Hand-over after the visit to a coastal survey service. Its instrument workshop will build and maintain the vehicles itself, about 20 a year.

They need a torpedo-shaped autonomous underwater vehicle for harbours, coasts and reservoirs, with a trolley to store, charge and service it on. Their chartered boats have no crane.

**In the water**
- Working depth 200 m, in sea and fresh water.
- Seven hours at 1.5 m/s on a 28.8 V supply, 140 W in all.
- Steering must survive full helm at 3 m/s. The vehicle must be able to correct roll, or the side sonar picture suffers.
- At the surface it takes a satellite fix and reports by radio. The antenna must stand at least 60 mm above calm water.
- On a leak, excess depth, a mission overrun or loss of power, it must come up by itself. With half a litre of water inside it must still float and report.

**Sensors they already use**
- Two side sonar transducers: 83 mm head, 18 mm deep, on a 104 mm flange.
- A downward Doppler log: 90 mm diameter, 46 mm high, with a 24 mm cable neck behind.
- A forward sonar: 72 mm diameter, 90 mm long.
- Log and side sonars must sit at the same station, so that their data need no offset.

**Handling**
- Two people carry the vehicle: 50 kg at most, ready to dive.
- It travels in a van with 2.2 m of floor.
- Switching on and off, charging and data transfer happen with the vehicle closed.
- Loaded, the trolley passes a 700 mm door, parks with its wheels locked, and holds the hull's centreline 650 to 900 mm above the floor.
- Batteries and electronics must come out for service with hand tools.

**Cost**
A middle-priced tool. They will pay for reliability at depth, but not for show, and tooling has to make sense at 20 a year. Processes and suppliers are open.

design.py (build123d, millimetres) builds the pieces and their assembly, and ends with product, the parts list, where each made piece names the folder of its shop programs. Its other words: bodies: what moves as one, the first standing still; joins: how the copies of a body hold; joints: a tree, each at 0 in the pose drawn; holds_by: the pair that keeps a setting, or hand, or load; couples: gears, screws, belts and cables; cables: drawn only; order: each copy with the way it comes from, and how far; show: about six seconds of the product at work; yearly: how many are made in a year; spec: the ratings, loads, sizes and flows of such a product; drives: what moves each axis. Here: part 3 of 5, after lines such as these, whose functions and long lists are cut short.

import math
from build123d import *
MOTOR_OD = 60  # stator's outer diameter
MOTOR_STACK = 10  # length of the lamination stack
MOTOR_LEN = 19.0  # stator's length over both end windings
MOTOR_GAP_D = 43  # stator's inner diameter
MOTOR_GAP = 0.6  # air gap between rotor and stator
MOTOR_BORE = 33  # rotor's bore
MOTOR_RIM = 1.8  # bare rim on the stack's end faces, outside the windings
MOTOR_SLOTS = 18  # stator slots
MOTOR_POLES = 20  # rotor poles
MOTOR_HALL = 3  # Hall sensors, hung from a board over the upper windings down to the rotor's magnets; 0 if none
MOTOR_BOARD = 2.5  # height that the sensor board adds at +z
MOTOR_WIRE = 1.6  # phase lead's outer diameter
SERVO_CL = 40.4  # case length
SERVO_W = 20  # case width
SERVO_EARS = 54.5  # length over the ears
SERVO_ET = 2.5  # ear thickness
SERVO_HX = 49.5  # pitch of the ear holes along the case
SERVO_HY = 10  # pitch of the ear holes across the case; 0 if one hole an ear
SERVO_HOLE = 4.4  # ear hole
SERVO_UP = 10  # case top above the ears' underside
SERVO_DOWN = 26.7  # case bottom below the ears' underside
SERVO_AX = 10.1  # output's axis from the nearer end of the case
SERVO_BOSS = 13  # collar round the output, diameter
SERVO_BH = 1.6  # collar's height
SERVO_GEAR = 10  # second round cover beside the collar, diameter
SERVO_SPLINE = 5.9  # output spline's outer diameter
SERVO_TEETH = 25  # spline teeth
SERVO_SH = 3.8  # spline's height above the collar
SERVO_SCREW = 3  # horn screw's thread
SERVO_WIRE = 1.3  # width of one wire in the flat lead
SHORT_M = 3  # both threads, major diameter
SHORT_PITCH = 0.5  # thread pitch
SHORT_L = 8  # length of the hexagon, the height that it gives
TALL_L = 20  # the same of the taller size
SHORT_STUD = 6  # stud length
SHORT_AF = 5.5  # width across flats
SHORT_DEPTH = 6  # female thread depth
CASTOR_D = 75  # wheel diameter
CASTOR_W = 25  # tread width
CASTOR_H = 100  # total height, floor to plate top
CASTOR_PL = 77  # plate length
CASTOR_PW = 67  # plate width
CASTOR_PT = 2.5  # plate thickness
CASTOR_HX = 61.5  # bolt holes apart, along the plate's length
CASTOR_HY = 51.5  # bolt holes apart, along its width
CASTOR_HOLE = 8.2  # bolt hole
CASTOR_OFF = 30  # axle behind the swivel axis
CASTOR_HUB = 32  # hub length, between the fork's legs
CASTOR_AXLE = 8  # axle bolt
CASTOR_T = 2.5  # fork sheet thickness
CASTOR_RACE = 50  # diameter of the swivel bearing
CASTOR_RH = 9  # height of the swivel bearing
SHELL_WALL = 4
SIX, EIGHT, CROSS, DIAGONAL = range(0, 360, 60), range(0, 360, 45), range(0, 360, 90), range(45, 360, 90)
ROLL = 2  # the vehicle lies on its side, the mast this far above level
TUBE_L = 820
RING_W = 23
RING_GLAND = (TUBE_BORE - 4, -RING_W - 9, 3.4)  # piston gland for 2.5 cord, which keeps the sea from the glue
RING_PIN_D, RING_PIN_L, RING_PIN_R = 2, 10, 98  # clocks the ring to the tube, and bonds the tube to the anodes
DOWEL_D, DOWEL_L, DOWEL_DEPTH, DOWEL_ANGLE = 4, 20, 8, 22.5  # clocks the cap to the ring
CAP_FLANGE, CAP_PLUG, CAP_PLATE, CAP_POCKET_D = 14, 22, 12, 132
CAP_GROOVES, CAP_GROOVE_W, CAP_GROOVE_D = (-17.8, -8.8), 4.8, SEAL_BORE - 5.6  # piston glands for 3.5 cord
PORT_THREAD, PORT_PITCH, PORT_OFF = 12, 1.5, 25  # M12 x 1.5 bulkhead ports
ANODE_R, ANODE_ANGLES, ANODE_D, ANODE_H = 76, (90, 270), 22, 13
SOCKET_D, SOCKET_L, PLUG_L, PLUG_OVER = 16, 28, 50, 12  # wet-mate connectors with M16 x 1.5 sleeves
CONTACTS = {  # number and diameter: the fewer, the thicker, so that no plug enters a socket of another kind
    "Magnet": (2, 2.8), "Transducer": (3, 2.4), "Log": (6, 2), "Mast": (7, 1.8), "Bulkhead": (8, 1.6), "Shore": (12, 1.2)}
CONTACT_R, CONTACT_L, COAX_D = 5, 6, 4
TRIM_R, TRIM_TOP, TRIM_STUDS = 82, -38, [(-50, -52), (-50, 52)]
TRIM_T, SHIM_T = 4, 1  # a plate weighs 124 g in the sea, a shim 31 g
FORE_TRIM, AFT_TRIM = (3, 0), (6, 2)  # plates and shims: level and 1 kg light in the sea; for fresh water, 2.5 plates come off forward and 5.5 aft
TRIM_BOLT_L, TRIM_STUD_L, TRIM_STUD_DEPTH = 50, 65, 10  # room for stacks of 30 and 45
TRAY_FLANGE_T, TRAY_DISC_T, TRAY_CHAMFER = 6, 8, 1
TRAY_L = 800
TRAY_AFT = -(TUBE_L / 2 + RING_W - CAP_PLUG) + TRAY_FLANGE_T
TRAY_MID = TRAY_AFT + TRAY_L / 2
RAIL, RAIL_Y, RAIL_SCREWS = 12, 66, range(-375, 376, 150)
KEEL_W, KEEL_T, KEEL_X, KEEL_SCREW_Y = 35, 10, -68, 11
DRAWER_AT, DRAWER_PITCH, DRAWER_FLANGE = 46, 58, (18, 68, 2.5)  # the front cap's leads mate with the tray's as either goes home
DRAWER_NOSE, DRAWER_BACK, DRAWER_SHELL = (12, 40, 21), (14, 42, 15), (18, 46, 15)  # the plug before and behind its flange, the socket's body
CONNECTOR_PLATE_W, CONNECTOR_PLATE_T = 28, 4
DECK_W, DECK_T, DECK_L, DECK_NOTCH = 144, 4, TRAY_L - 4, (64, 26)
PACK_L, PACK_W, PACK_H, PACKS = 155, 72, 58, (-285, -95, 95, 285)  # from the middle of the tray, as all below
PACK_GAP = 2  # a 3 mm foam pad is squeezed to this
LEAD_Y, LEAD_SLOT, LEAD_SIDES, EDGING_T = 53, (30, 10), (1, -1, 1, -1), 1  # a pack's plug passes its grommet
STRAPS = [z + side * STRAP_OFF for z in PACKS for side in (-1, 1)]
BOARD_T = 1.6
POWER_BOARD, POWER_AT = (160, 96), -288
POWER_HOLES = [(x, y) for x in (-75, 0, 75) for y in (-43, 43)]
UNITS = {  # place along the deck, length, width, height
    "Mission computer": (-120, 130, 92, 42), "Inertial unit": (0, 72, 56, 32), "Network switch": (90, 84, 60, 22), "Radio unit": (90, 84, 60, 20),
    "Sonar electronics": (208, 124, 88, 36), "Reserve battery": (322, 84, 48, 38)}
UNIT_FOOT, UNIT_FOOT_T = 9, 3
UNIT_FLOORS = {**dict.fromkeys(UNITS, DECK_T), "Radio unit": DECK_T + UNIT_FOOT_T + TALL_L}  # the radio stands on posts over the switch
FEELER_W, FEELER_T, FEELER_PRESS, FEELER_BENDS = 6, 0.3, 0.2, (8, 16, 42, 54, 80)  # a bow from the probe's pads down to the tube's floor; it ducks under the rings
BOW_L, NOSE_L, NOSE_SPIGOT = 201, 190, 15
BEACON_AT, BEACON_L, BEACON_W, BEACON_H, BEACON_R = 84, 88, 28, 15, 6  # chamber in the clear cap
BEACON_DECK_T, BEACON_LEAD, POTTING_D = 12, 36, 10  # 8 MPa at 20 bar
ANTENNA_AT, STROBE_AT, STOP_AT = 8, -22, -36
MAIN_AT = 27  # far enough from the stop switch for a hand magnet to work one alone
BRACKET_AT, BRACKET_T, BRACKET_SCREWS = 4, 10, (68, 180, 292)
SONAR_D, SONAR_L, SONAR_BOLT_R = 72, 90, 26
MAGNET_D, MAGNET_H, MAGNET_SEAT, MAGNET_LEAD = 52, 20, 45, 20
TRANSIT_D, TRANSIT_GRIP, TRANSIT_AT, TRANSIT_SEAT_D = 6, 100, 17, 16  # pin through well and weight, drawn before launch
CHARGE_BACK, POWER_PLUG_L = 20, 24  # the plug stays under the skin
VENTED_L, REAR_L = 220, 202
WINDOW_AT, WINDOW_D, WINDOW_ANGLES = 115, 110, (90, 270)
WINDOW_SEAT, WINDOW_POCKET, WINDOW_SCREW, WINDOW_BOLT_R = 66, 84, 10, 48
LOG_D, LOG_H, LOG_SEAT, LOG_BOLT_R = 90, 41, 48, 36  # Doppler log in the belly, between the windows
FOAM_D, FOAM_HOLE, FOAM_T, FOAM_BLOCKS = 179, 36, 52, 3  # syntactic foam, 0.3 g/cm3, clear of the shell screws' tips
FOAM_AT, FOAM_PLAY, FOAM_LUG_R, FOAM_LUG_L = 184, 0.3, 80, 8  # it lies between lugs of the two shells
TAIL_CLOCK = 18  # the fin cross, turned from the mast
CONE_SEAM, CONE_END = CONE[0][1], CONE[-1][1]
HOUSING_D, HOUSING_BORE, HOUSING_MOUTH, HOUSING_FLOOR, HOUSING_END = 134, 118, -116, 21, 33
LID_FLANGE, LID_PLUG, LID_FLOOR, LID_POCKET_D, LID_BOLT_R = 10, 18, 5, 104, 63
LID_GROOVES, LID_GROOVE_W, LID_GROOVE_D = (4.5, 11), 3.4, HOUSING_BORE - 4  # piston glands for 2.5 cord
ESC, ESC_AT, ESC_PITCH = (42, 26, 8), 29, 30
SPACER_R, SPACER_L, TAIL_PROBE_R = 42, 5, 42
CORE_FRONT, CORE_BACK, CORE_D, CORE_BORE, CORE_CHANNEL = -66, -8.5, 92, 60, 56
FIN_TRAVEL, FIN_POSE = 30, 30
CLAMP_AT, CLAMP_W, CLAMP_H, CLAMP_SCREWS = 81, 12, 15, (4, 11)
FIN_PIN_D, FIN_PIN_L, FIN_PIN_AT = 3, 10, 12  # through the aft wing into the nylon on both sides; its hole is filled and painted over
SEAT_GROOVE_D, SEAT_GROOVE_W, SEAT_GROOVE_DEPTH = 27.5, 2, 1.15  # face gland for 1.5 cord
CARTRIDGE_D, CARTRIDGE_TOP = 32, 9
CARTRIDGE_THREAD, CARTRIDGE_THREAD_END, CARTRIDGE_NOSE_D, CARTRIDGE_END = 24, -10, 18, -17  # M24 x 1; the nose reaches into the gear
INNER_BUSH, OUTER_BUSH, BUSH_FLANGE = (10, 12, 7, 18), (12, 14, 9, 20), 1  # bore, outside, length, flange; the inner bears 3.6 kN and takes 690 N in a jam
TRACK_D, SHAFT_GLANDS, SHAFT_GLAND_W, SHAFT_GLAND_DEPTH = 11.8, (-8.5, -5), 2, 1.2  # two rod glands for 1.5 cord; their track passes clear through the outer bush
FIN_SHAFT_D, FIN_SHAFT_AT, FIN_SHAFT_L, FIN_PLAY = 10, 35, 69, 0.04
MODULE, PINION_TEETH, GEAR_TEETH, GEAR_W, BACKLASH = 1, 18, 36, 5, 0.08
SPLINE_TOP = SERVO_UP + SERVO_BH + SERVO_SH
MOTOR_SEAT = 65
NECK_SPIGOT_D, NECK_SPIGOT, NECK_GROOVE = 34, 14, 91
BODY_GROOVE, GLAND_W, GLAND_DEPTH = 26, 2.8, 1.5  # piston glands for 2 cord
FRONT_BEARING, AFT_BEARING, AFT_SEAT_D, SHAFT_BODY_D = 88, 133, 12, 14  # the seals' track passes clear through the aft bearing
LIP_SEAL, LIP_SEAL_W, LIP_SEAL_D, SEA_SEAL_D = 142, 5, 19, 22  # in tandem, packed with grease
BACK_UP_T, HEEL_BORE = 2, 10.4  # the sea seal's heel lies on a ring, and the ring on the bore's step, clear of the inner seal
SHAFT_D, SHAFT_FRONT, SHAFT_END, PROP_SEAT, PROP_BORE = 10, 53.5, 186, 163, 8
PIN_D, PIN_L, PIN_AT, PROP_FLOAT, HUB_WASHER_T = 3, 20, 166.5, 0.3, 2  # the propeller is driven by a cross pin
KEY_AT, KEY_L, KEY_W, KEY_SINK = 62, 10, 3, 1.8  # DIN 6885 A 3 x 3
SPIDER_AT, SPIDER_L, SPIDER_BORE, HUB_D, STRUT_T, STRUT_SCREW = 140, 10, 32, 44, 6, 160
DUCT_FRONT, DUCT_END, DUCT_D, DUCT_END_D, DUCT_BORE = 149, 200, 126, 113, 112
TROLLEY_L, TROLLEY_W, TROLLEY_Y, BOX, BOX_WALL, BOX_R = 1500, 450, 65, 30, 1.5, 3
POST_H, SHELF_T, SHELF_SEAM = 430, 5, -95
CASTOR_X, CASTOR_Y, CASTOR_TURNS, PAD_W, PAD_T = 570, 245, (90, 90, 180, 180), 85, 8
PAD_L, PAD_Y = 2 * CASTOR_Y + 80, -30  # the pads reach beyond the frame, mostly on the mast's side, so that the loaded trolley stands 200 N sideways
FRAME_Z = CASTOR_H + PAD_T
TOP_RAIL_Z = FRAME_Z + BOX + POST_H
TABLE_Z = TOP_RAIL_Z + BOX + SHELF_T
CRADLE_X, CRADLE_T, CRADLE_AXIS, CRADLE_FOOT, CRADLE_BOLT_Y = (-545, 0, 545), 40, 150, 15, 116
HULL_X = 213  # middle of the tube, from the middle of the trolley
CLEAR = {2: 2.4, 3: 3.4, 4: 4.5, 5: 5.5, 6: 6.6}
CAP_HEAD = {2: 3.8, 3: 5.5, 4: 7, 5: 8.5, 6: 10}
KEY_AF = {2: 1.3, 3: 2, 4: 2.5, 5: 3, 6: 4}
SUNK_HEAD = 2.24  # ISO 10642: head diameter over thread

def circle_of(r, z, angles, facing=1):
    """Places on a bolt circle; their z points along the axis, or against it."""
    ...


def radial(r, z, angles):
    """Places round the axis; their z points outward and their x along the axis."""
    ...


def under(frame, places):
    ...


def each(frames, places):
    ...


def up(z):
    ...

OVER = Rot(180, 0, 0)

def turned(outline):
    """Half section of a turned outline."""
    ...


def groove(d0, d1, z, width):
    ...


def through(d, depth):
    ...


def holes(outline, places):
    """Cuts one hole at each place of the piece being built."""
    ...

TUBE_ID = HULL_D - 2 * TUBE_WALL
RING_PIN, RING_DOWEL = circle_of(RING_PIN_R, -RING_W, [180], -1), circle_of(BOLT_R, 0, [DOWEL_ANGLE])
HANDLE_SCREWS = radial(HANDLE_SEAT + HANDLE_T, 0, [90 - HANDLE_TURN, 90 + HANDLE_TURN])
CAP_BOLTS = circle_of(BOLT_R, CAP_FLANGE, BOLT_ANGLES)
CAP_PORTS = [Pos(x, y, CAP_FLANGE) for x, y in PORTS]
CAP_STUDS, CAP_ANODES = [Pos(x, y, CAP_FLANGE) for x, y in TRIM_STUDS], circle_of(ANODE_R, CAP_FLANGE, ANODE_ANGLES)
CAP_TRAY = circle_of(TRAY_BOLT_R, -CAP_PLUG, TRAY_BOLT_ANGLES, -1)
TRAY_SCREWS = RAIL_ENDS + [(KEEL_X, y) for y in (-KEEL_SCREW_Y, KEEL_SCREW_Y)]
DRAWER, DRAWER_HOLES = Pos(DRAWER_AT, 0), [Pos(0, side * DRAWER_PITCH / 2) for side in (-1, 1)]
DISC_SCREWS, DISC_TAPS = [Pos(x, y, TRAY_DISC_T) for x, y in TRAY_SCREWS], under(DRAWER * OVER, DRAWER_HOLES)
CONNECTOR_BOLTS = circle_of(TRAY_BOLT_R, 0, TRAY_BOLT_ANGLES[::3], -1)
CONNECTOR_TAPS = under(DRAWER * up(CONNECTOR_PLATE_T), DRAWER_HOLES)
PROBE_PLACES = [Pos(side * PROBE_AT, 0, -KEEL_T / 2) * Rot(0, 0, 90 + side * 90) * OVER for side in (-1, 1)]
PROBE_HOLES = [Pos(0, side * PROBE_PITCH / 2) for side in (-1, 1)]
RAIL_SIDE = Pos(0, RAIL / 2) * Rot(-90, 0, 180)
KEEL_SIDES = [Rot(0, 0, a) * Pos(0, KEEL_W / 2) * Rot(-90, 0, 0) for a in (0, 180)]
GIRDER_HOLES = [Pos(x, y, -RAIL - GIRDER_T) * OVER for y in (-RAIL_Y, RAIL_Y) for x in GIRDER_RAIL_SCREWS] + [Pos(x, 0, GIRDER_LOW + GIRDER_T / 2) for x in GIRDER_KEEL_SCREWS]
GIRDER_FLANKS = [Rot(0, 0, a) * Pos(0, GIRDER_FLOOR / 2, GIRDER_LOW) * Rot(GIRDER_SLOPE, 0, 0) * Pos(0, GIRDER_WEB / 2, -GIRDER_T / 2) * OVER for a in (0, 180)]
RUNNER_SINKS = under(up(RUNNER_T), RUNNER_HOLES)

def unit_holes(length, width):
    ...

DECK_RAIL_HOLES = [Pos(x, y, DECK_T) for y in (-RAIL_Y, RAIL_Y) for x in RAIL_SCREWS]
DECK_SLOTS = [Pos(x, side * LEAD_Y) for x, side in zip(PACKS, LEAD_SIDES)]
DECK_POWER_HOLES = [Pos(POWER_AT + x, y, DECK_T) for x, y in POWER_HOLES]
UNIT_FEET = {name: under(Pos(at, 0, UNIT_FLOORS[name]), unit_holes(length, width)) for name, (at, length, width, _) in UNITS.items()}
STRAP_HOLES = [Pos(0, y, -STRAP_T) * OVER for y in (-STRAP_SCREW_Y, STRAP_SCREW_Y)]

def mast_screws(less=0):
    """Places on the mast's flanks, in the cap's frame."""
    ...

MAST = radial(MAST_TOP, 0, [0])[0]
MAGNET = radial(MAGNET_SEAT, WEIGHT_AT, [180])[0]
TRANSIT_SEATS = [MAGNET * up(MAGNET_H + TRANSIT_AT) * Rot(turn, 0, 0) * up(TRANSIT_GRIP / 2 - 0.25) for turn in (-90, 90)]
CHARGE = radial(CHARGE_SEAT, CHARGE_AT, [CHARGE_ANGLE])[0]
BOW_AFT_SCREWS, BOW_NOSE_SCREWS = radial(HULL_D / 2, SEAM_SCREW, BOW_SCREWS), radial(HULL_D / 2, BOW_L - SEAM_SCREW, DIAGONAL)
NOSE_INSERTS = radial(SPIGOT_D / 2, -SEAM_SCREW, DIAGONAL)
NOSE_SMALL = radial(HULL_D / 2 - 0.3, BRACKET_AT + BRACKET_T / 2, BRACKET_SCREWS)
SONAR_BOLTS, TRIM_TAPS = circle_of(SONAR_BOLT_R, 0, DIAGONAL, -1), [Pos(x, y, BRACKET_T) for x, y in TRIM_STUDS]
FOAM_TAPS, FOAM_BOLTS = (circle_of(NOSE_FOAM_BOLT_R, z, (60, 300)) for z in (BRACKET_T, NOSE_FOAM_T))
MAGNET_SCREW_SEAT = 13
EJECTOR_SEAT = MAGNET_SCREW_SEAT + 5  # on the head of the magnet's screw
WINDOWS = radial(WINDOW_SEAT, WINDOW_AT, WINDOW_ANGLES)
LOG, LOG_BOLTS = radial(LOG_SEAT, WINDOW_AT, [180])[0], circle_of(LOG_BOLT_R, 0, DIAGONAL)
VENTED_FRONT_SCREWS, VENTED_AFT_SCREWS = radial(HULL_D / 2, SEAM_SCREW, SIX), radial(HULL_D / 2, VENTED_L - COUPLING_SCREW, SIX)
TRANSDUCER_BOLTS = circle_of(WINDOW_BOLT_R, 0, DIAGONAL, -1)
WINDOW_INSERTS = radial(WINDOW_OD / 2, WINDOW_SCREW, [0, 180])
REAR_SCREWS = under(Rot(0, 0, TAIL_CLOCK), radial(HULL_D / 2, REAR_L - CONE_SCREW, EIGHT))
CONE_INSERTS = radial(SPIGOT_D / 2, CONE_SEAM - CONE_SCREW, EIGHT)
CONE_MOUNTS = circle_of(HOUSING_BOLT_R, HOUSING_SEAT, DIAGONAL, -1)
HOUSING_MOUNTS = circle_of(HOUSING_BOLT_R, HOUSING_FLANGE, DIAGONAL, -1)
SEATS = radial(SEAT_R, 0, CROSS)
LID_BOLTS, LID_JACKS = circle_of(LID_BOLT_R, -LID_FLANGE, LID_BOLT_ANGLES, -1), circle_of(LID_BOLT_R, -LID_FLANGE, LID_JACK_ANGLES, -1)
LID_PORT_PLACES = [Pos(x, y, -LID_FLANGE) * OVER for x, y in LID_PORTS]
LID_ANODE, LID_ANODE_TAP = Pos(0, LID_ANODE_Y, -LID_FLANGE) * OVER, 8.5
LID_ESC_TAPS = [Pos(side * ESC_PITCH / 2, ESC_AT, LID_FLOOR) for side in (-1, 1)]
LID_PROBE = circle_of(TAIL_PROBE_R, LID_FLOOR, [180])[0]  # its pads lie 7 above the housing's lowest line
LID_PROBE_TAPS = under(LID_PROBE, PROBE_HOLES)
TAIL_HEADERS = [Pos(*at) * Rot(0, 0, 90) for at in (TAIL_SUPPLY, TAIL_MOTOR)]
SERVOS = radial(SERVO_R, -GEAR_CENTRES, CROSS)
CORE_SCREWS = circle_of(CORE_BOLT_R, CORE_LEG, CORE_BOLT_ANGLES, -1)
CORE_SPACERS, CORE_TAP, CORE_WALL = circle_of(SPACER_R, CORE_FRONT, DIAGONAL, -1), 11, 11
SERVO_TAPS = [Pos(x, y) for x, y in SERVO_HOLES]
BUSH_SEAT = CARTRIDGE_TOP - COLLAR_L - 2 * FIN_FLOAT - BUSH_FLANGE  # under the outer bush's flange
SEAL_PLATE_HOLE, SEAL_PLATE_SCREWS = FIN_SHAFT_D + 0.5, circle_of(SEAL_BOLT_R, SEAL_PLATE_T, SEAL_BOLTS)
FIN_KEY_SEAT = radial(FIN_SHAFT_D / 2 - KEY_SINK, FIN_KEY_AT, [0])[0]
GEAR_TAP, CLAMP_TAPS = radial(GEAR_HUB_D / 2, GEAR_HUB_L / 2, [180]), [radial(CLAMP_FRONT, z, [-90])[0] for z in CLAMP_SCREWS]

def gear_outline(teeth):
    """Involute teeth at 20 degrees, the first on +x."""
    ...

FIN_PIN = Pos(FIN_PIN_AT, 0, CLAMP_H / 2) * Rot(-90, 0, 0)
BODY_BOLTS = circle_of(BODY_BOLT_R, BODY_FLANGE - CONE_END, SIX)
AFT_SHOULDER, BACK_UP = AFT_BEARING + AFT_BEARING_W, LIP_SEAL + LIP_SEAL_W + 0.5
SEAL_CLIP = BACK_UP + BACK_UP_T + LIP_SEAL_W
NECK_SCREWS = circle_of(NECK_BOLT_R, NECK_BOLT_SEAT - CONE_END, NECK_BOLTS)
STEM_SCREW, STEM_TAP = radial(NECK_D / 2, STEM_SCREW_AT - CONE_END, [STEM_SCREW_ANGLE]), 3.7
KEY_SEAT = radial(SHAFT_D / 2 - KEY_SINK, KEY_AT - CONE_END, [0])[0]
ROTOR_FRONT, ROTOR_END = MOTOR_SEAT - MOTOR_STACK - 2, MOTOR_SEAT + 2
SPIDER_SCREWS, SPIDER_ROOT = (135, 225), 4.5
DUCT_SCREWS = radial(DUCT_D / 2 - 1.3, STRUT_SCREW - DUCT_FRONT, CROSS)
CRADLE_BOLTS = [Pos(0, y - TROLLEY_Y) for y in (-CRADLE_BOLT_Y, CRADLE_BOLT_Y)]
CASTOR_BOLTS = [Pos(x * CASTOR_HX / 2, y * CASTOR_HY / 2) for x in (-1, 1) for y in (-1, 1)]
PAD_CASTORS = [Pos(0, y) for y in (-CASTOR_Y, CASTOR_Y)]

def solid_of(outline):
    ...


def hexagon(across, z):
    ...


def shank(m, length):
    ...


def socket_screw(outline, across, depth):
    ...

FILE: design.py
def make_cap_screw(m, length):
    head = CAP_HEAD[m]
    return socket_screw(shank(m, length) + [(m, 0), (head, 0), (head, 0.9 * m), (0.9 * head, m), (0, m)], m - 1 if m > 3 else m - 0.5, 0.55 * m)


def make_button_screw(m, length):
    return socket_screw(shank(m, length) + [(m, 0), (1.9 * m, 0), (1.9 * m, 0.08 * m), (1.72 * m, 0.22 * m), (1.3 * m, 0.42 * m), (0.78 * m, 0.55 * m), (0, 0.55 * m)], KEY_AF[m], 0.33 * m)


def make_sunk_screw(m, length):
    return socket_screw(shank(m, length) + [(m, -0.62 * m), (SUNK_HEAD * m, 0), (0, 0)], KEY_AF[m], 0.44 * m)


def make_set_screw(m, length):
    return socket_screw(shank(m, length) + [(m, 0), (0, 0)], m / 2, 0.39 * length)


def make_tapping_screw():
    with BuildPart() as screw:
        revolve(turned([(0, -9.5), (0.7, -9.5), (3.5, -6.7), (3.5, 0), (6.6, 0), (6.6, 1.7), (4.5, 2.9), (0, 2.9)]), Axis.Z)
        with Locations(up(2.9)):
            Box(3.6, 0.8, 3, mode=Mode.SUBTRACT)
            Box(0.8, 3.6, 3, mode=Mode.SUBTRACT)
    return screw.part


def make_hexagon_bolt(m, length, across, head):
    with BuildPart() as bolt:
        revolve(turned(shank(m, length) + [(m, 0), (0, 0)]), Axis.Z)
        extrude(hexagon(across, 0), head)
    return bolt.part


def make_nut(m=6, across=10, height=5.2):
    with BuildPart() as nut:
        extrude(hexagon(across, 0), height)
        Cylinder(m / 2, 2 * height, mode=Mode.SUBTRACT)
    return nut.part


def make_lock_nut():
    with BuildPart() as nut:
        add(make_nut())
        revolve(groove(6, 9.5, 5.2, 1.8), Axis.Z)
    return nut.part


def make_sleeve(bore, outside, z, length):
    """Washers, inserts and bearing rings."""
    with BuildPart() as sleeve:
        revolve(groove(bore, outside, z, length), Axis.Z)
    return sleeve.part


def make_bearing(bore, outside, width, ring):
    parting = bore + 0.32 * (outside - bore)
    return make_sleeve(bore, parting, 0, width) if ring == "inner" else make_sleeve(parting + 0.4, outside, 0, width)


def make_o_ring(bore, cord):
    with BuildPart() as ring:
        Torus((bore + cord) / 2, cord / 2)
    return ring.part


def make_circlip(d, wide, thick):
    with BuildPart() as clip:
        with BuildSketch():
            Circle(d / 2)
            Circle(d / 2 - wide, mode=Mode.SUBTRACT)
            Rectangle(d, d / 4, align=(Align.MIN, Align.CENTER), mode=Mode.SUBTRACT)
            with PolarLocations(d / 2 - 0.6 * wide, 2, start_angle=-24, angular_range=96):
                Circle(0.22 * wide, mode=Mode.SUBTRACT)
        extrude(amount=thick)
    return clip.part


def make_dowel(d, length):
    return solid_of([(0, 0), (d - 0.6, 0), (d, 0.3), (d, length - 0.3), (d - 0.6, length), (0, length)])


def make_spring_pin():
    with BuildPart() as pin:
        add(make_dowel(RING_PIN_D, RING_PIN_L))
        Cylinder(0.3 * RING_PIN_D, 2 * RING_PIN_L, mode=Mode.SUBTRACT)
        Box(RING_PIN_D, 0.1 * RING_PIN_D, 2 * RING_PIN_L, align=(Align.MIN, Align.CENTER, Align.CENTER), mode=Mode.SUBTRACT)
    return pin.part


def make_transit_pin():
    d, tip = TRANSIT_D, -TRANSIT_GRIP - 7
    with BuildPart() as pin:
        revolve(turned([(0, tip), (d - 2, tip), (d, tip + 1), (d, 0), (10, 0), (10, 2), (d, 2), (d, 10), (0, 10)]), Axis.Z)
        with Locations((d / 2 - 0.7, 0, -TRANSIT_GRIP - 1.25)):  # sprung ball
            Sphere(1.25)
        with Locations(up(19) * Rot(90, 0, 0)):  # the pull ring hangs free; it is drawn fast
            Torus(11.75, 0.75)
    return pin.part


def make_key():
    with BuildPart() as key:
        with BuildSketch():
            SlotOverall(KEY_L, KEY_W)
        extrude(amount=KEY_W)
    return key.part


def port_fitting(top):
    """A hexagon with an M12 stud, and what stands on it."""
    with BuildPart() as fitting:
        revolve(turned(shank(PORT_THREAD, CAP_PLATE) + [(PORT_THREAD, 0), *top]), Axis.Z)
        extrude(hexagon(19, 0), 7)
    return fitting.part


def contacts(kind):
    """Diameter and place of each. One stands in the middle and the others round it; the gap in their ring is the key."""
    count, d = CONTACTS[kind]
    return [(COAX_D if kind == "Mast" else d, Pos())] + [(d, p) for p in circle_of(CONTACT_R, 0, [360 * k / count for k in range(1, count)])]


def make_bulkhead_socket(kind):
    with BuildPart() as socket:
        add(port_fitting([(SOCKET_D, 0), (SOCKET_D, SOCKET_L), (0, SOCKET_L)]))
        for d, place in contacts(kind):
            holes(through(d, CONTACT_L), [up(SOCKET_L) * place])
    return socket.part


def make_charging_socket():
    """It enters its panel from behind, where its lead is moulded on."""
    with BuildPart() as socket:
        revolve(turned([(0, -CHARGE_BACK), (SOCKET_D, -CHARGE_BACK), (SOCKET_D, SOCKET_L), (0, SOCKET_L)]), Axis.Z)
        extrude(hexagon(22, 0), -5)
        for d, place in contacts("Shore"):
            holes(through(d, CONTACT_L), [up(SOCKET_L) * place])
    return socket.part


def make_wet_plug(kind, back=((SOCKET_D, 26), (9, PLUG_L))):
    with BuildPart() as plug:  # the sleeve turns on the body; they are drawn as one
        revolve(turned([(SOCKET_D, 0), (22, 0), (22, 22), *back, (0, back[-1][1]), (0, PLUG_OVER), (SOCKET_D, PLUG_OVER)]), Axis.Z)
        for d, place in contacts(kind):
            with Locations(up(PLUG_OVER) * place):
                Cylinder(d / 2 - 0.05, CONTACT_L - 1, align=(Align.CENTER, Align.CENTER, Align.MAX))
    return plug.part


def make_lip_seal(d):
    return solid_of([(d, 0), (d, LIP_SEAL_W), (d - 1.5, LIP_SEAL_W), (d - 1.5, 1.5), (12, 1.5), (11.5, LIP_SEAL_W), (SHAFT_D - 0.2, 4.5), (SHAFT_D - 0.2, 3.5), (SHAFT_D + 0.6, 0)])


def make_bush(bore, outside, length, flange):
    end = BUSH_FLANGE - length
    return solid_of([(bore, end), (outside - 0.6, end), (outside, end + 0.8), (outside, 0), (flange, 0), (flange, BUSH_FLANGE), (bore, BUSH_FLANGE)])


SERVO_LEAD = (SERVO_AX, 0, 4 - SERVO_DOWN)
PINION_AT = SERVO_UP + 2


def make_servo_pinion():
    with BuildPart() as pinion:
        extrude(gear_outline(PINION_TEETH), GEAR_W, dir=(0, 0, 1))
        with BuildSketch():
            Circle(SERVO_SPLINE / 2)
            with PolarLocations(SERVO_SPLINE / 2, SERVO_TEETH):
                Rectangle(0.5, 0.28, mode=Mode.SUBTRACT)
        extrude(amount=SPLINE_TOP - PINION_AT, mode=Mode.SUBTRACT)
        holes(through(CLEAR[3], GEAR_W), [up(GEAR_W)])
    return pinion.part


def make_block(length, width, height, radius=2):
    with BuildPart() as block:
        with BuildSketch():
            RectangleRounded(length, width, radius)
        extrude(amount=height)
    return block.part


def make_lead_grommet():
    (length, width), t = LEAD_SLOT, EDGING_T
    with BuildPart() as grommet:
        for grown, z, height in ((3, -t, t), (0, 0, DECK_T), (3, DECK_T, t)):
            with BuildSketch(Plane.XY.offset(z)):
                SlotOverall(length + grown, width + grown)
                SlotOverall(length - 2 * t, width - 2 * t, mode=Mode.SUBTRACT)
            extrude(amount=height)
    return grommet.part


def make_speed_controller():
    with BuildPart() as controller:
        add(make_block(*ESC))
        holes(through(CLEAR[3], ESC[2]), [Pos(side * ESC_PITCH / 2, 0, ESC[2]) for side in (-1, 1)])
    return controller.part


def make_board_connector(header, plug):
    with BuildPart() as connector:
        add(make_block(*header, 0.5))
        add(make_block(*plug, 0.5))
    return connector.part


def make_drawer_plug():
    with BuildPart() as plug:
        add(make_block(*DRAWER_NOSE))
        chamfer(plug.edges().group_by(Axis.Z)[-1], 1.5)
        with Locations(OVER):
            add(make_block(*DRAWER_FLANGE))
            add(make_block(*DRAWER_BACK))
        holes(through(CLEAR[3], DRAWER_FLANGE[2]), DRAWER_HOLES)
    return plug.part


def make_drawer_socket():
    (width, length, height), mouth = DRAWER_SHELL, up(-CONNECTOR_PLATE_T)
    with BuildPart() as socket:
        add(make_block(*DRAWER_FLANGE))
        with Locations(mouth):
            add(make_block(width, length, height + CONNECTOR_PLATE_T))
            add(make_block(DRAWER_NOSE[0] + 0.2, DRAWER_NOSE[1] + 0.2, 11), mode=Mode.SUBTRACT)
        chamfer(socket.faces().sort_by(Axis.Z)[0].inner_wires()[0].edges(), 1)
        holes(through(CLEAR[3], DRAWER_FLANGE[2]), under(up(DRAWER_FLANGE[2]), DRAWER_HOLES))
    return socket.part


def make_leak_feeler():
    pads, floor = BOARD_T + FEELER_T / 2, TUBE_ID / 2 + KEEL_X - KEEL_T / 2 + FEELER_PRESS - FEELER_T / 2
    with BuildPart() as feeler:
        with BuildSketch(Plane.XZ):
            with BuildLine():
                FilletPolyline(*zip(FEELER_BENDS, (pads, pads, floor, floor, pads)), radius=8)
            trace(line_width=FEELER_T)
        extrude(amount=FEELER_W / 2, both=True)
    return feeler.part


def make_battery_pack():
    with BuildPart() as pack:
        Box(PACK_L, PACK_W, PACK_H, align=(Align.CENTER, Align.CENTER, Align.MAX))
        fillet(pack.edges(), 4)
    return pack.part


UNIT_SOCKET, UNIT_SOCKET_Z = 3, 12


def make_unit(name):
    _, length, width, height = UNITS[name]
    with BuildPart() as unit:
        add(make_block(length, width, UNIT_FOOT_T))
        add(make_block(length - 2 * UNIT_FOOT, width, height, 3))
        with Locations(up(UNIT_SOCKET_Z)):  # keyed sockets on all four sides
            Box(length - 2 * UNIT_FOOT + 2 * UNIT_SOCKET, 16, 9)
            Box(length / 2, width + 2 * UNIT_SOCKET, 9)
        if height > 40:
            with Locations(up(height)), GridLocations(0, 8, 1, 10):
                Box(length, 4, 16, mode=Mode.SUBTRACT)
        holes(through(CLEAR[3], UNIT_FOOT_T), under(up(UNIT_FOOT_T), unit_holes(length, width)))
    return unit.part


LOG_NECK, LOG_SCREW_SEAT = 24, 10


def make_doppler_log():
    with BuildPart() as log:
        revolve(turned([(0, -LOG_NECK), (13, -LOG_NECK), (13, 0), (LOG_D, 0), (LOG_D, LOG_H - 1), (LOG_D - 30, LOG_H + 5), (0, LOG_H + 5)]), Axis.Z)
        holes(through(24, 4), circle_of(24, LOG_H + 5, CROSS))
        holes([(0, LOG_H), (8, LOG_H), (8, 0), (CLEAR[4], 0), (CLEAR[4], -LOG_SCREW_SEAT), (0, -LOG_SCREW_SEAT)], under(up(LOG_SCREW_SEAT), LOG_BOLTS))
    return log.part


def make_avoidance_sonar():
    with BuildPart() as sonar:
        revolve(turned([(0, -20), (14, -20), (14, 0), (SONAR_D, 0), (SONAR_D, SONAR_L - 20), (SONAR_D - 12, SONAR_L - 6), (SONAR_D - 36, SONAR_L), (0, SONAR_L)]), Axis.Z)
        holes(through(4, 8), SONAR_BOLTS)
    return sonar.part


TRANSDUCER_T, TRANSDUCER_LEAD = 2.5, (22, 0, -8)


def make_side_transducer():
    with BuildPart() as transducer:
        revolve(turned([(0, -TRANSDUCER_T), (WINDOW_D - 6, -TRANSDUCER_T), (WINDOW_D - 6, 0), (WINDOW_POCKET - 1, 0), (WINDOW_POCKET - 1, 18), (0, 18)]), Axis.Z)
        with Locations((TRANSDUCER_LEAD[0], 0, -TRANSDUCER_T)):
            Box(16, 12, 10, align=(Align.MIN, Align.CENTER, Align.MAX))
        holes(through(4, TRANSDUCER_T), under(up(-TRANSDUCER_T), TRANSDUCER_BOLTS))
    return transducer.part

def make_release_magnet():
    return solid_of([(CLEAR[5], 0), (MAGNET_D, 0), (MAGNET_D, MAGNET_H), (10, MAGNET_H), (10, MAGNET_SCREW_SEAT), (CLEAR[5], MAGNET_SCREW_SEAT)])


def make_motor_stack():
    with BuildPart() as stack:
        with Locations((0, 0, MOTOR_STACK / 2)):
            Cylinder(MOTOR_OD / 2, MOTOR_STACK)
            Cylinder(MOTOR_GAP_D / 2, MOTOR_STACK, mode=Mode.SUBTRACT)
        with Locations((0, 0, MOTOR_STACK / 2)):
            with PolarLocations(MOTOR_GAP_D / 2, MOTOR_SLOTS):
                Box(2.4, 1.2, MOTOR_STACK, mode=Mode.SUBTRACT)  # slot mouths between the teeth
    return stack.part


def make_motor_windings():
    tall = (MOTOR_LEN - MOTOR_STACK) / 2
    outer, inner = MOTOR_OD / 2 - MOTOR_RIM, MOTOR_GAP_D / 2 + 1.3
    with BuildPart() as windings:
        for z in (-tall / 2, MOTOR_STACK + tall / 2):
            with Locations((0, 0, z)):
                Cylinder(outer, tall)
                Cylinder(inner, tall, mode=Mode.SUBTRACT)
        ends = windings.edges().filter_by(GeomType.CIRCLE).group_by(Axis.Z)
        chamfer(ends[0] + ends[-1], tall * 0.3)
        for z in (-tall, MOTOR_STACK + tall):
            with Locations((0, 0, z)):
                with PolarLocations((outer + inner) / 2, MOTOR_SLOTS):
                    Box(outer - inner + 2, 0.5 + MOTOR_OD / 150, tall * 1.5, mode=Mode.SUBTRACT)  # between the coils
    return windings.part


def make_motor_rotor():
    outer = MOTOR_GAP_D / 2 - MOTOR_GAP
    with BuildPart() as rotor:
        with Locations((0, 0, MOTOR_STACK / 2)):
            Cylinder(outer, MOTOR_STACK + 4)  # the magnets stand 2 mm out at each end
            Cylinder(MOTOR_BORE / 2, MOTOR_STACK + 4, mode=Mode.SUBTRACT)
            with PolarLocations(outer, MOTOR_POLES):
                Box((outer - MOTOR_BORE / 2) * 1.1, 0.5, MOTOR_STACK + 4, mode=Mode.SUBTRACT)  # between the magnets
    return rotor.part


def make_motor_leads():
    top = (MOTOR_LEN + MOTOR_STACK) / 2
    mid = (MOTOR_OD / 2 - MOTOR_RIM + MOTOR_GAP_D / 2 + 1.3) / 2
    with BuildPart() as leads:
        for k in (-1, 0, 1):  # three phases; the first 15 mm of about 300
            with Locations(Location((0, 0, 0), (0, 0, 180 + (k + 0.5) * 360 / MOTOR_SLOTS)) * Location((mid, 0, top + 7.5))):
                Cylinder(MOTOR_WIRE / 2, 15)
        if MOTOR_HALL:
            with BuildPart(mode=Mode.ADD):
                with Locations((0, 0, top + 0.6)):
                    Cylinder(mid + 2, 1.2)
                    Cylinder(MOTOR_GAP_D / 2 + 0.4, 1.2, mode=Mode.SUBTRACT)
                    Box(MOTOR_OD, MOTOR_OD, 9, align=(Align.MAX, Align.CENTER, Align.CENTER), mode=Mode.SUBTRACT)
                for k in (-1, 0, 1):  # the sensors reach down beside the magnets' ends, 120 electrical degrees apart
                    with Locations(Location((0, 0, 0), (0, 0, k * 240 / MOTOR_POLES)) * Location((MOTOR_GAP_D / 2 + 0.65, 0, MOTOR_STACK + 0.2))):
                        Box(1, 2.8, top + 0.8 - MOTOR_STACK, align=(Align.CENTER, Align.CENTER, Align.MIN))
                for k in (-2, -1, 0, 1, 2):
                    with Locations((mid, k * 1.4, top + MOTOR_BOARD / 2)):
                        Box(1.2, 1.2, MOTOR_BOARD)  # pads of the five thin sensor leads
    return leads.part


def make_servo_case():
    mid = SERVO_AX - SERVO_CL / 2
    with BuildPart() as case:
        with Locations((mid, 0, (SERVO_UP - SERVO_DOWN) / 2)):
            Box(SERVO_CL, SERVO_W, SERVO_UP + SERVO_DOWN)
        fillet(case.edges().filter_by(Axis.Z), SERVO_W * 0.05)
        for z in (SERVO_UP - 0.28 * (SERVO_UP + SERVO_DOWN) * 0.5, 0.25 * SERVO_UP - 0.75 * SERVO_DOWN):  # seams between lid, middle and floor
            with BuildSketch(Plane.XY.offset(z)):
                with Locations((mid, 0)):
                    Rectangle(SERVO_CL + 1, SERVO_W + 1)
                    Rectangle(SERVO_CL - 0.5, SERVO_W - 0.5, mode=Mode.SUBTRACT)
            extrude(amount=0.25, mode=Mode.SUBTRACT)
        with BuildSketch():
            with Locations((mid, 0)):
                RectangleRounded(SERVO_EARS, SERVO_W, SERVO_W * 0.08)
                with Locations(*[(x, y) for x in (-SERVO_HX / 2, SERVO_HX / 2) for y in (-SERVO_HY / 2, SERVO_HY / 2)]):
                    Circle(SERVO_HOLE / 2, mode=Mode.SUBTRACT)
        extrude(amount=SERVO_ET)
        with Locations((0, 0, SERVO_UP + SERVO_BH / 2)):
            Cylinder(SERVO_BOSS / 2, SERVO_BH)
        with Locations((-SERVO_BOSS / 2 - SERVO_GEAR * 0.15, 0, SERVO_UP + SERVO_BH / 2)):
            Cylinder(SERVO_GEAR / 2, SERVO_BH)
        with Locations((0, 0, SERVO_UP + SERVO_BH)):
            Hole(SERVO_SPLINE / 2 + 0.2, 2)
        with Locations((SERVO_AX, 0, 4 - SERVO_DOWN)):
            Box(3, 3 * SERVO_WIRE + 0.6, SERVO_WIRE + 0.6, mode=Mode.SUBTRACT)  # where the lead comes out
    return case.part


def make_servo_output():
    low, top = SERVO_UP + SERVO_BH - 2, SERVO_UP + SERVO_BH + SERVO_SH
    with BuildPart() as output:
        with Locations((0, 0, (low + top) / 2)):
            Cylinder(SERVO_SPLINE / 2, top - low)
        with Locations((0, 0, top - SERVO_SH / 2 + 0.2)):
            with PolarLocations(SERVO_SPLINE / 2, SERVO_TEETH):
                Box(0.1 * SERVO_SPLINE, 1.3 * SERVO_SPLINE / SERVO_TEETH, SERVO_SH - 0.4, mode=Mode.SUBTRACT)  # between the teeth
        with Locations((0, 0, top)):
            Hole(SERVO_SCREW / 2, SERVO_SH + 1)
    return output.part


def make_short_standoff(length):
    up, down = (Align.CENTER, Align.CENTER, Align.MIN), (Align.CENTER, Align.CENTER, Align.MAX)
    with BuildPart() as standoff:
        Cylinder(0.59 * SHORT_AF, length, align=up)
        chamfer(standoff.edges().filter_by(GeomType.CIRCLE), 0.08 * SHORT_AF)  # turned ends, which cut the hexagon's corners
        with BuildSketch():
            RegularPolygon(SHORT_AF / 2, 6, major_radius=False, rotation=30)
        extrude(amount=length, mode=Mode.INTERSECT)
        with Locations((0, 0, length)):
            Cylinder(SHORT_M / 2, SHORT_DEPTH, align=down, mode=Mode.SUBTRACT)  # female thread, at its major diameter
        Cylinder(SHORT_M / 2 - 0.65 * SHORT_PITCH, 1.5 * SHORT_PITCH, align=down)  # undercut
        with Locations((0, 0, -1.5 * SHORT_PITCH)):
            Cylinder(SHORT_M / 2, SHORT_STUD - 1.5 * SHORT_PITCH, align=down)  # stud
        chamfer(standoff.edges().group_by(Axis.Z)[0], 0.6 * SHORT_PITCH)
    return standoff.part


def make_castor_plate():
    with BuildPart() as plate:
        with Locations((0, 0, -CASTOR_PT / 2)):
            Box(CASTOR_PL, CASTOR_PW, CASTOR_PT)
        fillet(plate.edges().filter_by(Axis.Z), 2.5 * CASTOR_PT)
        with GridLocations(CASTOR_HX, CASTOR_HY, 2, 2):
            Hole(CASTOR_HOLE / 2)
        with Locations((0, 0, -CASTOR_PT)):  # upper ball race
            Cone(0.36 * CASTOR_RACE, 0.46 * CASTOR_RACE, 0.45 * CASTOR_RH, rotation=(180, 0, 0), align=(Align.CENTER, Align.CENTER, Align.MIN))
        floor = CASTOR_PT + CASTOR_RH + CASTOR_T
        with Locations((0, 0, -floor / 2 - 0.2)):  # king pin, riveted under the fork
            Cylinder(CASTOR_AXLE / 2 + 1, floor + 0.4 - CASTOR_PT)
        with Locations((0, 0, -floor - 0.2)):
            Cone(0.8 * CASTOR_AXLE + 1, 0.6 * CASTOR_AXLE, 0.3 * CASTOR_AXLE, rotation=(180, 0, 0), align=(Align.CENTER, Align.CENTER, Align.MIN))
        Cylinder(0.8 * CASTOR_AXLE, CASTOR_PT, mode=Mode.SUBTRACT)  # the pin's head lies sunk in the plate
    return plate.part


def make_castor_fork():
    top, axle = -CASTOR_PT - CASTOR_RH, CASTOR_D / 2 - CASTOR_H
    with BuildPart() as fork:
        with BuildSketch(Plane.YZ):  # bent sheet: a crown and two legs
            with Locations((0, top - CASTOR_H)):
                RectangleRounded(CASTOR_HUB + 2 * CASTOR_T, 2 * CASTOR_H, 2.5 * CASTOR_T)
                RectangleRounded(CASTOR_HUB, 2 * CASTOR_H - 2 * CASTOR_T, 1.5 * CASTOR_T, mode=Mode.SUBTRACT)
        extrude(amount=2 * CASTOR_D, both=True)
        with BuildSketch(Plane.XZ):  # outline from the side
            with Locations((-CASTOR_OFF, axle)):
                Circle(1.3 * CASTOR_AXLE)
            with Locations((0, top - CASTOR_RH / 2)):
                Rectangle(CASTOR_RACE, CASTOR_RH)
            with Locations((-CASTOR_OFF - 0.2 * CASTOR_D, axle + 0.49 * CASTOR_D + 6)):
                Circle(5)
            make_hull()
        extrude(amount=CASTOR_D, both=True, mode=Mode.INTERSECT)
        with Locations((-CASTOR_RACE / 2 - CASTOR_D, 0, top)):  # the crown is open above the pedal
            Box(2 * CASTOR_D, CASTOR_HUB, 6 * CASTOR_T, mode=Mode.SUBTRACT)
        with Locations((0, 0, top)):  # lower ball race
            Cone(CASTOR_RACE / 2, 0.46 * CASTOR_RACE, 0.5 * CASTOR_RH, align=(Align.CENTER, Align.CENTER, Align.MIN))
        with Locations((0, 0, top)):
            Cylinder(CASTOR_AXLE / 2 + 1.1, 3 * CASTOR_RH, mode=Mode.SUBTRACT)
        with Locations(Location((-CASTOR_OFF, 0, axle), (90, 0, 0))):
            Cylinder(CASTOR_AXLE / 2, CASTOR_HUB + 2 * CASTOR_T + 1.6 * CASTOR_AXLE)
        for side in (-1, 1):  # bolt head and nut
            with BuildSketch(Plane((-CASTOR_OFF, side * (CASTOR_HUB / 2 + CASTOR_T), axle), (1, 0, 0), (0, side, 0))):
                RegularPolygon(0.8 * CASTOR_AXLE, 6, major_radius=False)
            extrude(amount=0.65 * CASTOR_AXLE)
        with Locations(Location((-CASTOR_OFF - 0.2 * CASTOR_D, 0, axle + 0.49 * CASTOR_D + 6), (90, 0, 0))):
            Cylinder(2.5, CASTOR_HUB + 2 * CASTOR_T + 2)  # the pedal's rivet
    return fork.part


def make_castor_wheel():
    with BuildPart() as wheel:
        with Locations(Location((-CASTOR_OFF, 0, CASTOR_D / 2 - CASTOR_H), (90, 0, 0))):
            Cylinder(CASTOR_D / 2, CASTOR_W)
        fillet(wheel.edges().filter_by(GeomType.CIRCLE), 0.16 * CASTOR_W)
        for side in (-1, 1):
            with Locations(Location((-CASTOR_OFF, side * CASTOR_W / 2, CASTOR_D / 2 - CASTOR_H), (90, 0, 0))):
                Cylinder(0.38 * CASTOR_D, 0.06 * CASTOR_W, mode=Mode.SUBTRACT)  # the rim lies in from the tread
                Cylinder(0.33 * CASTOR_D, 0.6 * CASTOR_W, mode=Mode.SUBTRACT)
        with Locations(Location((-CASTOR_OFF, 0, CASTOR_D / 2 - CASTOR_H), (90, 0, 0))):
            Cylinder(0.9 * CASTOR_AXLE + 2, CASTOR_HUB - 0.4)
            Cylinder(CASTOR_AXLE / 2 + 0.1, 2 * CASTOR_HUB, mode=Mode.SUBTRACT)
    return wheel.part


def make_castor_pedal():
    x, z = -CASTOR_OFF - 0.2 * CASTOR_D, 0.99 * CASTOR_D - CASTOR_H + 6  # its rivet in the fork
    tip = -CASTOR_OFF - CASTOR_D / 2 - 22.7
    with BuildPart() as pedal:
        with BuildSketch(Plane.XZ):
            with Locations((x, z)):
                Circle(4)
            with Locations((x - 0.18 * CASTOR_D, z - 2)):
                Circle(1.3)
            make_hull()
        extrude(amount=CASTOR_HUB / 2 - 0.4, both=True)
        with BuildSketch(Plane.XZ):  # tread plate for the foot
            with Locations((x - 0.18 * CASTOR_D, z - 2), (tip, z - 0.1 * CASTOR_D)):
                Circle(1.3)
            make_hull()
        extrude(amount=CASTOR_HUB / 2 - 0.4, both=True)
        with Locations(Location((x, 0, z), (90, 0, 0))):
            Cylinder(2.6, 2 * CASTOR_HUB, mode=Mode.SUBTRACT)
    return pedal.part


# ---- Where everything stands
HULL = Location(Plane((HULL_X, 0, TABLE_Z + CRADLE_AXIS), x_dir=(0, -math.cos(math.radians(ROLL)), math.sin(math.radians(ROLL))), z_dir=(1, 0, 0)))
FORE, AFT = HULL * up(TUBE_L / 2 + RING_W), HULL * up(-TUBE_L / 2 - RING_W) * OVER
ENDS = [FORE, AFT]
HANDLES = [FORE * up(-RING_W / 2) * Rot(0, 0, 180), AFT * up(-RING_W / 2)]  # on the side that faces up on the trolley
TRAY = HULL * radial(0, TRAY_MID, [0])[0]
BATTERY_STRAPS = [TRAY * Pos(x, 0) * Rot(0, 0, 0 if k % 2 else 180) for k, x in enumerate(STRAPS)]
KEEL, POWER = TRAY * up(KEEL_X), TRAY * Pos(POWER_AT, 0, DECK_T + SHORT_L)
NOSE_AT, BEACON = FORE * up(BOW_L), FORE * MAST * Pos(BEACON_AT, 0)
BRACKET, REAR = NOSE_AT * up(BRACKET_AT), AFT * up(VENTED_L)
TAIL = REAR * up(REAR_L - CONE_SEAM) * Rot(0, 0, TAIL_CLOCK)
LID, NECK = TAIL * up(HOUSING_MOUTH), TAIL * up(CONE_END)
FINS = under(TAIL, radial(0, 0, CROSS))
FIN_SHAFTS, CLAMPS = (each(FINS, [Rot(0, 0, FIN_POSE) * up(r)]) for r in (FIN_SHAFT_AT, CLAMP_AT))
CARTRIDGES = under(TAIL, SEATS)
PINIONS = each(under(TAIL, SERVOS), [Rot(0, 0, 180 / PINION_TEETH)])
SOCKETS = {"Bulkhead": [FORE * CAP_PORTS[0], AFT * CAP_PORTS[0], LID * LID_PORT_PLACES[0]], "Mast": [FORE * CAP_PORTS[1]], "Shore": [FORE * CAP_PORTS[2]],
           "Magnet": [FORE * CAP_PORTS[3]], "Transducer": under(AFT, CAP_PORTS[1:3]), "Log": [AFT * CAP_PORTS[3]]}
CHARGE_PORT, MATED = FORE * CHARGE * up(-SHELL_WALL), up(SOCKET_L - PLUG_OVER)
DISC, CONNECTOR_PLATE = HULL * up(TRAY_AFT + TRAY_L), FORE * up(-CAP_PLUG - CONNECTOR_PLATE_T)
RAILS = [TRAY * Rot(0, 0, a) * Pos(0, RAIL_Y, -RAIL / 2) for a in (180, 0)]
RUNNERS = each(RAILS, [RAIL_SIDE]) + under(KEEL, KEEL_SIDES)
PROBES = under(KEEL, PROBE_PLACES) + [LID * LID_PROBE * up(TALL_L)]
TAIL_BOARD = TAIL * Rot(0, 0, 90) * up(CORE_FRONT - SPACER_L) * OVER
STACKS = [(BRACKET * OVER, *FORE_TRIM), (AFT * up(CAP_FLANGE), *AFT_TRIM)]
ANODES = each(ENDS, CAP_ANODES) + [LID * LID_ANODE]
TROLLEY = Pos(0, TROLLEY_Y)
RAIL_YS, POST_XS = (BOX / 2 - TROLLEY_W / 2, TROLLEY_W / 2 - BOX / 2), (BOX / 2 - TROLLEY_L / 2, 0, TROLLEY_L / 2 - BOX / 2)
PADS = [TROLLEY * Pos(x, PAD_Y, CASTOR_H) for x in (-CASTOR_X, CASTOR_X)]
CASTORS = each(PADS, PAD_CASTORS)
FORKS = [castor * Rot(0, 0, turn) for castor, turn in zip(CASTORS, CASTOR_TURNS)]
CRADLE_STUDS = each([TROLLEY * Pos(x, 0, TABLE_Z + CRADLE_FOOT) for x in CRADLE_X], CRADLE_BOLTS)
SEAM_SCREWS = under(FORE, BOW_NOSE_SCREWS) + under(AFT, VENTED_FRONT_SCREWS)


def both_ends(places):
    return each(ENDS, places)


AT = {
    "Pressure tube": [HULL], "Joint ring": ENDS, "End cap": ENDS, "Cap screw": both_ends(CAP_BOLTS),
    "Carrying handle": HANDLES, "Handle screw": each(HANDLES, HANDLE_SCREWS),
    "Cap O-ring": both_ends([up(z + CAP_GROOVE_W / 2) for z in CAP_GROOVES]),
    "Ring O-ring": both_ends([up(RING_GLAND[1] + RING_GLAND[2] / 2)]), "Ring pin": both_ends(each(RING_PIN, [up(-RING_PIN_L / 2)])),
    "Cap dowel": both_ends(each(RING_DOWEL, [up(-DOWEL_DEPTH)])),
    **{f"{kind} socket": places for kind, places in SOCKETS.items()},
    **{"Wet plug" if kind == "Bulkhead" else f"{kind} plug": each(places, [MATED]) for kind, places in SOCKETS.items()},
    "Charging socket": [CHARGE_PORT], "Socket nut": [FORE * CHARGE], "Power plug": [CHARGE_PORT * MATED],
    "Depth sensor": [AFT * CAP_PORTS[4]], "Vacuum plug": [FORE * CAP_PORTS[4], LID * LID_PORT_PLACES[1]],
    "Connector plate": [CONNECTOR_PLATE], "Connector screw": under(CONNECTOR_PLATE, CONNECTOR_BOLTS), "Drawer socket": [CONNECTOR_PLATE * DRAWER * up(CONNECTOR_PLATE_T)],
    "Socket screw": each(under(CONNECTOR_PLATE, CONNECTOR_TAPS), [up(DRAWER_FLANGE[2])]),
    "Drawer plug": [DISC * DRAWER], "Plug screw": each(under(DISC, DISC_TAPS), [up(DRAWER_FLANGE[2])]),
    "Anode": ANODES, "Anode screw": each(ANODES, [up(ANODE_H)]),
    "Tray flange": [HULL * up(TRAY_AFT - TRAY_FLANGE_T)], "Tray disc": [DISC], "Disc O-ring": [DISC * up(TRAY_DISC_T / 2)],
    "Tray screw": [HULL * Pos(x, y, z) * turn for z, turn in ((TRAY_AFT - TRAY_FLANGE_T, OVER), (TRAY_AFT + TRAY_L + TRAY_DISC_T, Pos())) for x, y in TRAY_SCREWS],
    "Tray bolt": each(under(AFT, CAP_TRAY), [up(TRAY_FLANGE_T)]),
    "Tray rail": RAILS, "Trim keel": [KEEL], "Deck": [TRAY], "Deck screw": under(TRAY, DECK_RAIL_HOLES),
    "Tray girder": [TRAY], "Girder screw": under(TRAY, GIRDER_HOLES), "Desiccant": under(TRAY, GIRDER_FLANKS) + [LID * Pos(0, -ESC_AT, LID_FLOOR)],
    "Tray runner": RUNNERS, "Runner screw": each(RUNNERS, RUNNER_SINKS), "Lead grommet": under(TRAY, DECK_SLOTS),
    "Battery pack": [TRAY * Pos(x, 0, -PACK_GAP) for x in PACKS], "Pack pad": [TRAY * Pos(x, 0) * OVER for x in PACKS], "Battery strap": BATTERY_STRAPS,
    "Strap screw": each(BATTERY_STRAPS, STRAP_HOLES),
    "Power board": [POWER], "Board post": under(TRAY, DECK_POWER_HOLES), "Leak probe": PROBES, "Leak feeler": PROBES[:2],
    "Board screw": [POWER * Pos(x, y, BOARD_T) for x, y in POWER_HOLES] + each(PROBES, under(up(BOARD_T), PROBE_HOLES)),
    **{name: [TRAY * Pos(size[0], 0, UNIT_FLOORS[name])] for name, size in UNITS.items()},
    "Unit screw": [TRAY * foot * up(UNIT_FOOT_T) for name, feet in UNIT_FEET.items() if name != "Network switch" for foot in feet],
    "Tall post": [TRAY * foot * up(UNIT_FOOT_T) for foot in UNIT_FEET["Network switch"]] + under(LID, LID_PROBE_TAPS),

    "Bow shell": [FORE], "Bow screw": under(FORE, BOW_AFT_SCREWS), "Nose": [NOSE_AT], "Seam washer": SEAM_SCREWS, "Seam screw": each(SEAM_SCREWS, [up(1)]),
    "Large insert": under(NOSE_AT, NOSE_INSERTS) + [FORE * MAGNET],
    "Small insert": under(AFT * LOG, LOG_BOLTS) + each(under(AFT, WINDOWS), WINDOW_INSERTS) + under(TAIL, CONE_INSERTS + CONE_MOUNTS),
    "Mast cap": [FORE * MAST], "Mast screw": under(FORE * MAST, mast_screws()), "Beacon deck": [BEACON * up(-BEACON_DECK_T)],
    "Antenna": [BEACON * Pos(ANTENNA_AT, 0)], "Strobe": [BEACON * Pos(STROBE_AT, 0)], "Stop switch": [BEACON * Pos(STOP_AT, 0)], "Main switch": [BEACON * Pos(MAIN_AT, 0)],
    "Lead potting": [BEACON * Pos(BEACON_LEAD, 0, -BEACON_DECK_T)],
    "Sonar bracket": [BRACKET], "Bracket screw": under(NOSE_AT, NOSE_SMALL), "Avoidance sonar": [BRACKET * up(BRACKET_T)], "Sonar screw": under(BRACKET, SONAR_BOLTS),
    "Nose foam": [BRACKET * up(BRACKET_T)], "Foam washer": under(BRACKET * up(BRACKET_T), FOAM_BOLTS), "Foam screw": under(BRACKET * up(BRACKET_T + 1), FOAM_BOLTS),
    "Trim weight": [seat * up(k * TRIM_T) for seat, plates, _ in STACKS for k in range(plates)],
    "Trim shim": [seat * up(plates * TRIM_T + k * SHIM_T) for seat, plates, shims in STACKS for k in range(shims)],
    "Trim nut": [seat * Pos(x, y, plates * TRIM_T + shims * SHIM_T) for seat, plates, shims in STACKS for x, y in TRIM_STUDS],
    "Trim screw": under(BRACKET, TRIM_TAPS), "Trim stud": each(under(AFT, CAP_STUDS), [up(TRIM_STUD_L - TRIM_STUD_DEPTH)]),
    "Release magnet": [FORE * MAGNET], "Magnet screw": [FORE * MAGNET * up(MAGNET_SCREW_SEAT)], "Drop weight": [FORE * MAGNET * up(MAGNET_H)],
    "Ejector spring": [FORE * MAGNET * up(EJECTOR_SEAT)], "Transit pin": [FORE * TRANSIT_SEATS[0]],

    "Vented shell": [AFT], "Side window": under(AFT, WINDOWS), "Side transducer": under(AFT, WINDOWS),
    "Window screw": each(under(AFT, WINDOWS), radial(WINDOW_D / 2 + SHELL_WALL, WINDOW_SCREW, [0, 180])),
    "Transducer screw": each(under(AFT, WINDOWS), under(up(-TRANSDUCER_T), TRANSDUCER_BOLTS)),
    "Doppler log": [AFT * LOG], "Log screw": under(AFT * LOG * up(LOG_SCREW_SEAT), LOG_BOLTS), "Foam block": [AFT * up(FOAM_AT + k * FOAM_T) for k in range(FOAM_BLOCKS)],
    "Foam ring": [AFT * up(FOAM_AT + FOAM_BLOCKS * FOAM_T)],
    "Shell coupling": [REAR], "Rear shell": [REAR], "Shell screw": under(AFT, VENTED_AFT_SCREWS) + under(REAR, REAR_SCREWS),

    "Tail cone": [TAIL], "Tail housing": [TAIL], "Housing screw": under(TAIL, HOUSING_MOUNTS),
    "Tail lid": [LID], "Lid screw": under(LID, LID_BOLTS), "Lid O-ring": [LID * up(z + LID_GROOVE_W / 2) for z in LID_GROOVES],
    "Speed controller": [LID * Pos(0, ESC_AT, LID_FLOOR)], "Controller screw": each(under(LID, LID_ESC_TAPS), [up(ESC[2])]),
    "Servo core": [TAIL], "Core screw": under(TAIL, CORE_SCREWS),
    "Tail board": [TAIL_BOARD], "Board spacer": under(TAIL, CORE_SPACERS), "Spacer screw": each(under(TAIL, CORE_SPACERS), [up(SPACER_L + BOARD_T)]),
    "Board connector": [TAIL_BOARD * up(BOARD_T) * TAIL_HEADERS[0]], "Controller connector": [TAIL_BOARD * up(BOARD_T) * TAIL_HEADERS[1]],
    "Servo": under(TAIL, SERVOS), "Servo screw": each(under(TAIL, SERVOS), under(up(SERVO_ET), SERVO_TAPS)),
    "Servo output": PINIONS, "Servo pinion": each(PINIONS, [up(PINION_AT)]), "Pinion screw": each(PINIONS, [up(PINION_AT + GEAR_W)]),
    "Seal cartridge": CARTRIDGES, "Seat O-ring": each(CARTRIDGES, [up(-SEAT_GROOVE_DEPTH / 2)]),
    "Shaft O-ring": each(CARTRIDGES, [up(z + SHAFT_GLAND_W / 2) for z in SHAFT_GLANDS]), "Seal plate": each(CARTRIDGES, [up(CARTRIDGE_TOP)]),
    "Plate screw": each(CARTRIDGES, under(up(CARTRIDGE_TOP), SEAL_PLATE_SCREWS)),
    "Inner bush": each(CARTRIDGES, [up(CARTRIDGE_END) * OVER]), "Outer bush": each(CARTRIDGES, [up(BUSH_SEAT)]),
    "Fin shaft": FIN_SHAFTS, "Fin gear": FIN_SHAFTS, "Gear screw": each(FIN_SHAFTS, GEAR_TAP),
    "Fin": CLAMPS, "Fin clamp": CLAMPS, "Clamp screw": each(CLAMPS, CLAMP_TAPS), "Fin pin": each(CLAMPS, [FIN_PIN * up(-FIN_PIN_L / 2)]),

    "Thruster body": [NECK], "Body screw": under(NECK, BODY_BOLTS), "Body O-ring": [TAIL * up(BODY_GROOVE + GLAND_W / 2)],
    "Thruster neck": [NECK], "Neck screw": under(NECK, NECK_SCREWS), "Stem screw": under(NECK, STEM_SCREW), "Neck O-ring": [TAIL * up(NECK_GROOVE + GLAND_W / 2)],
    **{f"Motor {part}": [TAIL * up(MOTOR_SEAT) * OVER] for part in ("stator", "windings", "leads", "rotor")},
    "Rotor hub": [TAIL * up(ROTOR_FRONT)], "Key": [NECK * KEY_SEAT] + each(FIN_SHAFTS, [FIN_KEY_SEAT]),
    "Hub washer": [TAIL * up(ROTOR_FRONT) * OVER], "Hub screw": [TAIL * up(ROTOR_FRONT - HUB_WASHER_T) * OVER],
    "Propeller shaft": [NECK], "Front bearing inner": [TAIL * up(FRONT_BEARING)], "Front bearing outer": [TAIL * up(FRONT_BEARING)],
    "Aft bearing inner": [TAIL * up(AFT_BEARING)], "Aft bearing outer": [TAIL * up(AFT_BEARING)],
    "Bearing circlip": [TAIL * up(FRONT_BEARING - 1.2)], "Lip seal": [TAIL * up(LIP_SEAL)], "Seal backing": [TAIL * up(BACK_UP)],
    "Sea lip seal": [TAIL * up(BACK_UP + BACK_UP_T)], "Seal circlip": [TAIL * up(SEAL_CLIP)],
    "Strut spider": [TAIL * up(SPIDER_AT)], "Spider screw": under(TAIL, radial(SPIDER_BORE / 2 + 6, SPIDER_AT + SPIDER_L / 2, SPIDER_SCREWS)),

    "Duct": [TAIL * up(DUCT_FRONT)], "Duct screw": under(TAIL * up(DUCT_FRONT), DUCT_SCREWS),
    "Propeller": [TAIL * up(PROP_SEAT)], "Drive pin": under(TAIL, radial(-PIN_L / 2, PIN_AT, [0])),
    "Propeller washer": [TAIL * up(SHAFT_END)], "Propeller screw": [TAIL * up(SHAFT_END + 1)],

    "Long rail": [TROLLEY * Rot(0, 0, a) * Pos(0, RAIL_YS[0], z + BOX / 2) for z in (FRAME_Z, TOP_RAIL_Z) for a in (0, 180)],
    "End rail": [TROLLEY * Rot(0, 0, a) * Pos(0, POST_XS[0], z + BOX / 2) for z in (FRAME_Z, TOP_RAIL_Z) for a in (90, 270)], "Cross rail": [TROLLEY * up(FRAME_Z + BOX / 2)],
    "Cradle rail": [TROLLEY * Pos(x, 0, TOP_RAIL_Z + BOX / 2) for x in CRADLE_X],
    "Post": [TROLLEY * Pos(x, y, TOP_RAIL_Z - POST_H / 2) for y in RAIL_YS for x in POST_XS],
    "Castor pad": PADS, "Castor plate": CASTORS, "Castor fork": FORKS, "Castor wheel": FORKS, "Castor pedal": FORKS,
    "Castor bolt": each(CASTORS, [up(-CASTOR_PT) * p * OVER for p in CASTOR_BOLTS]),
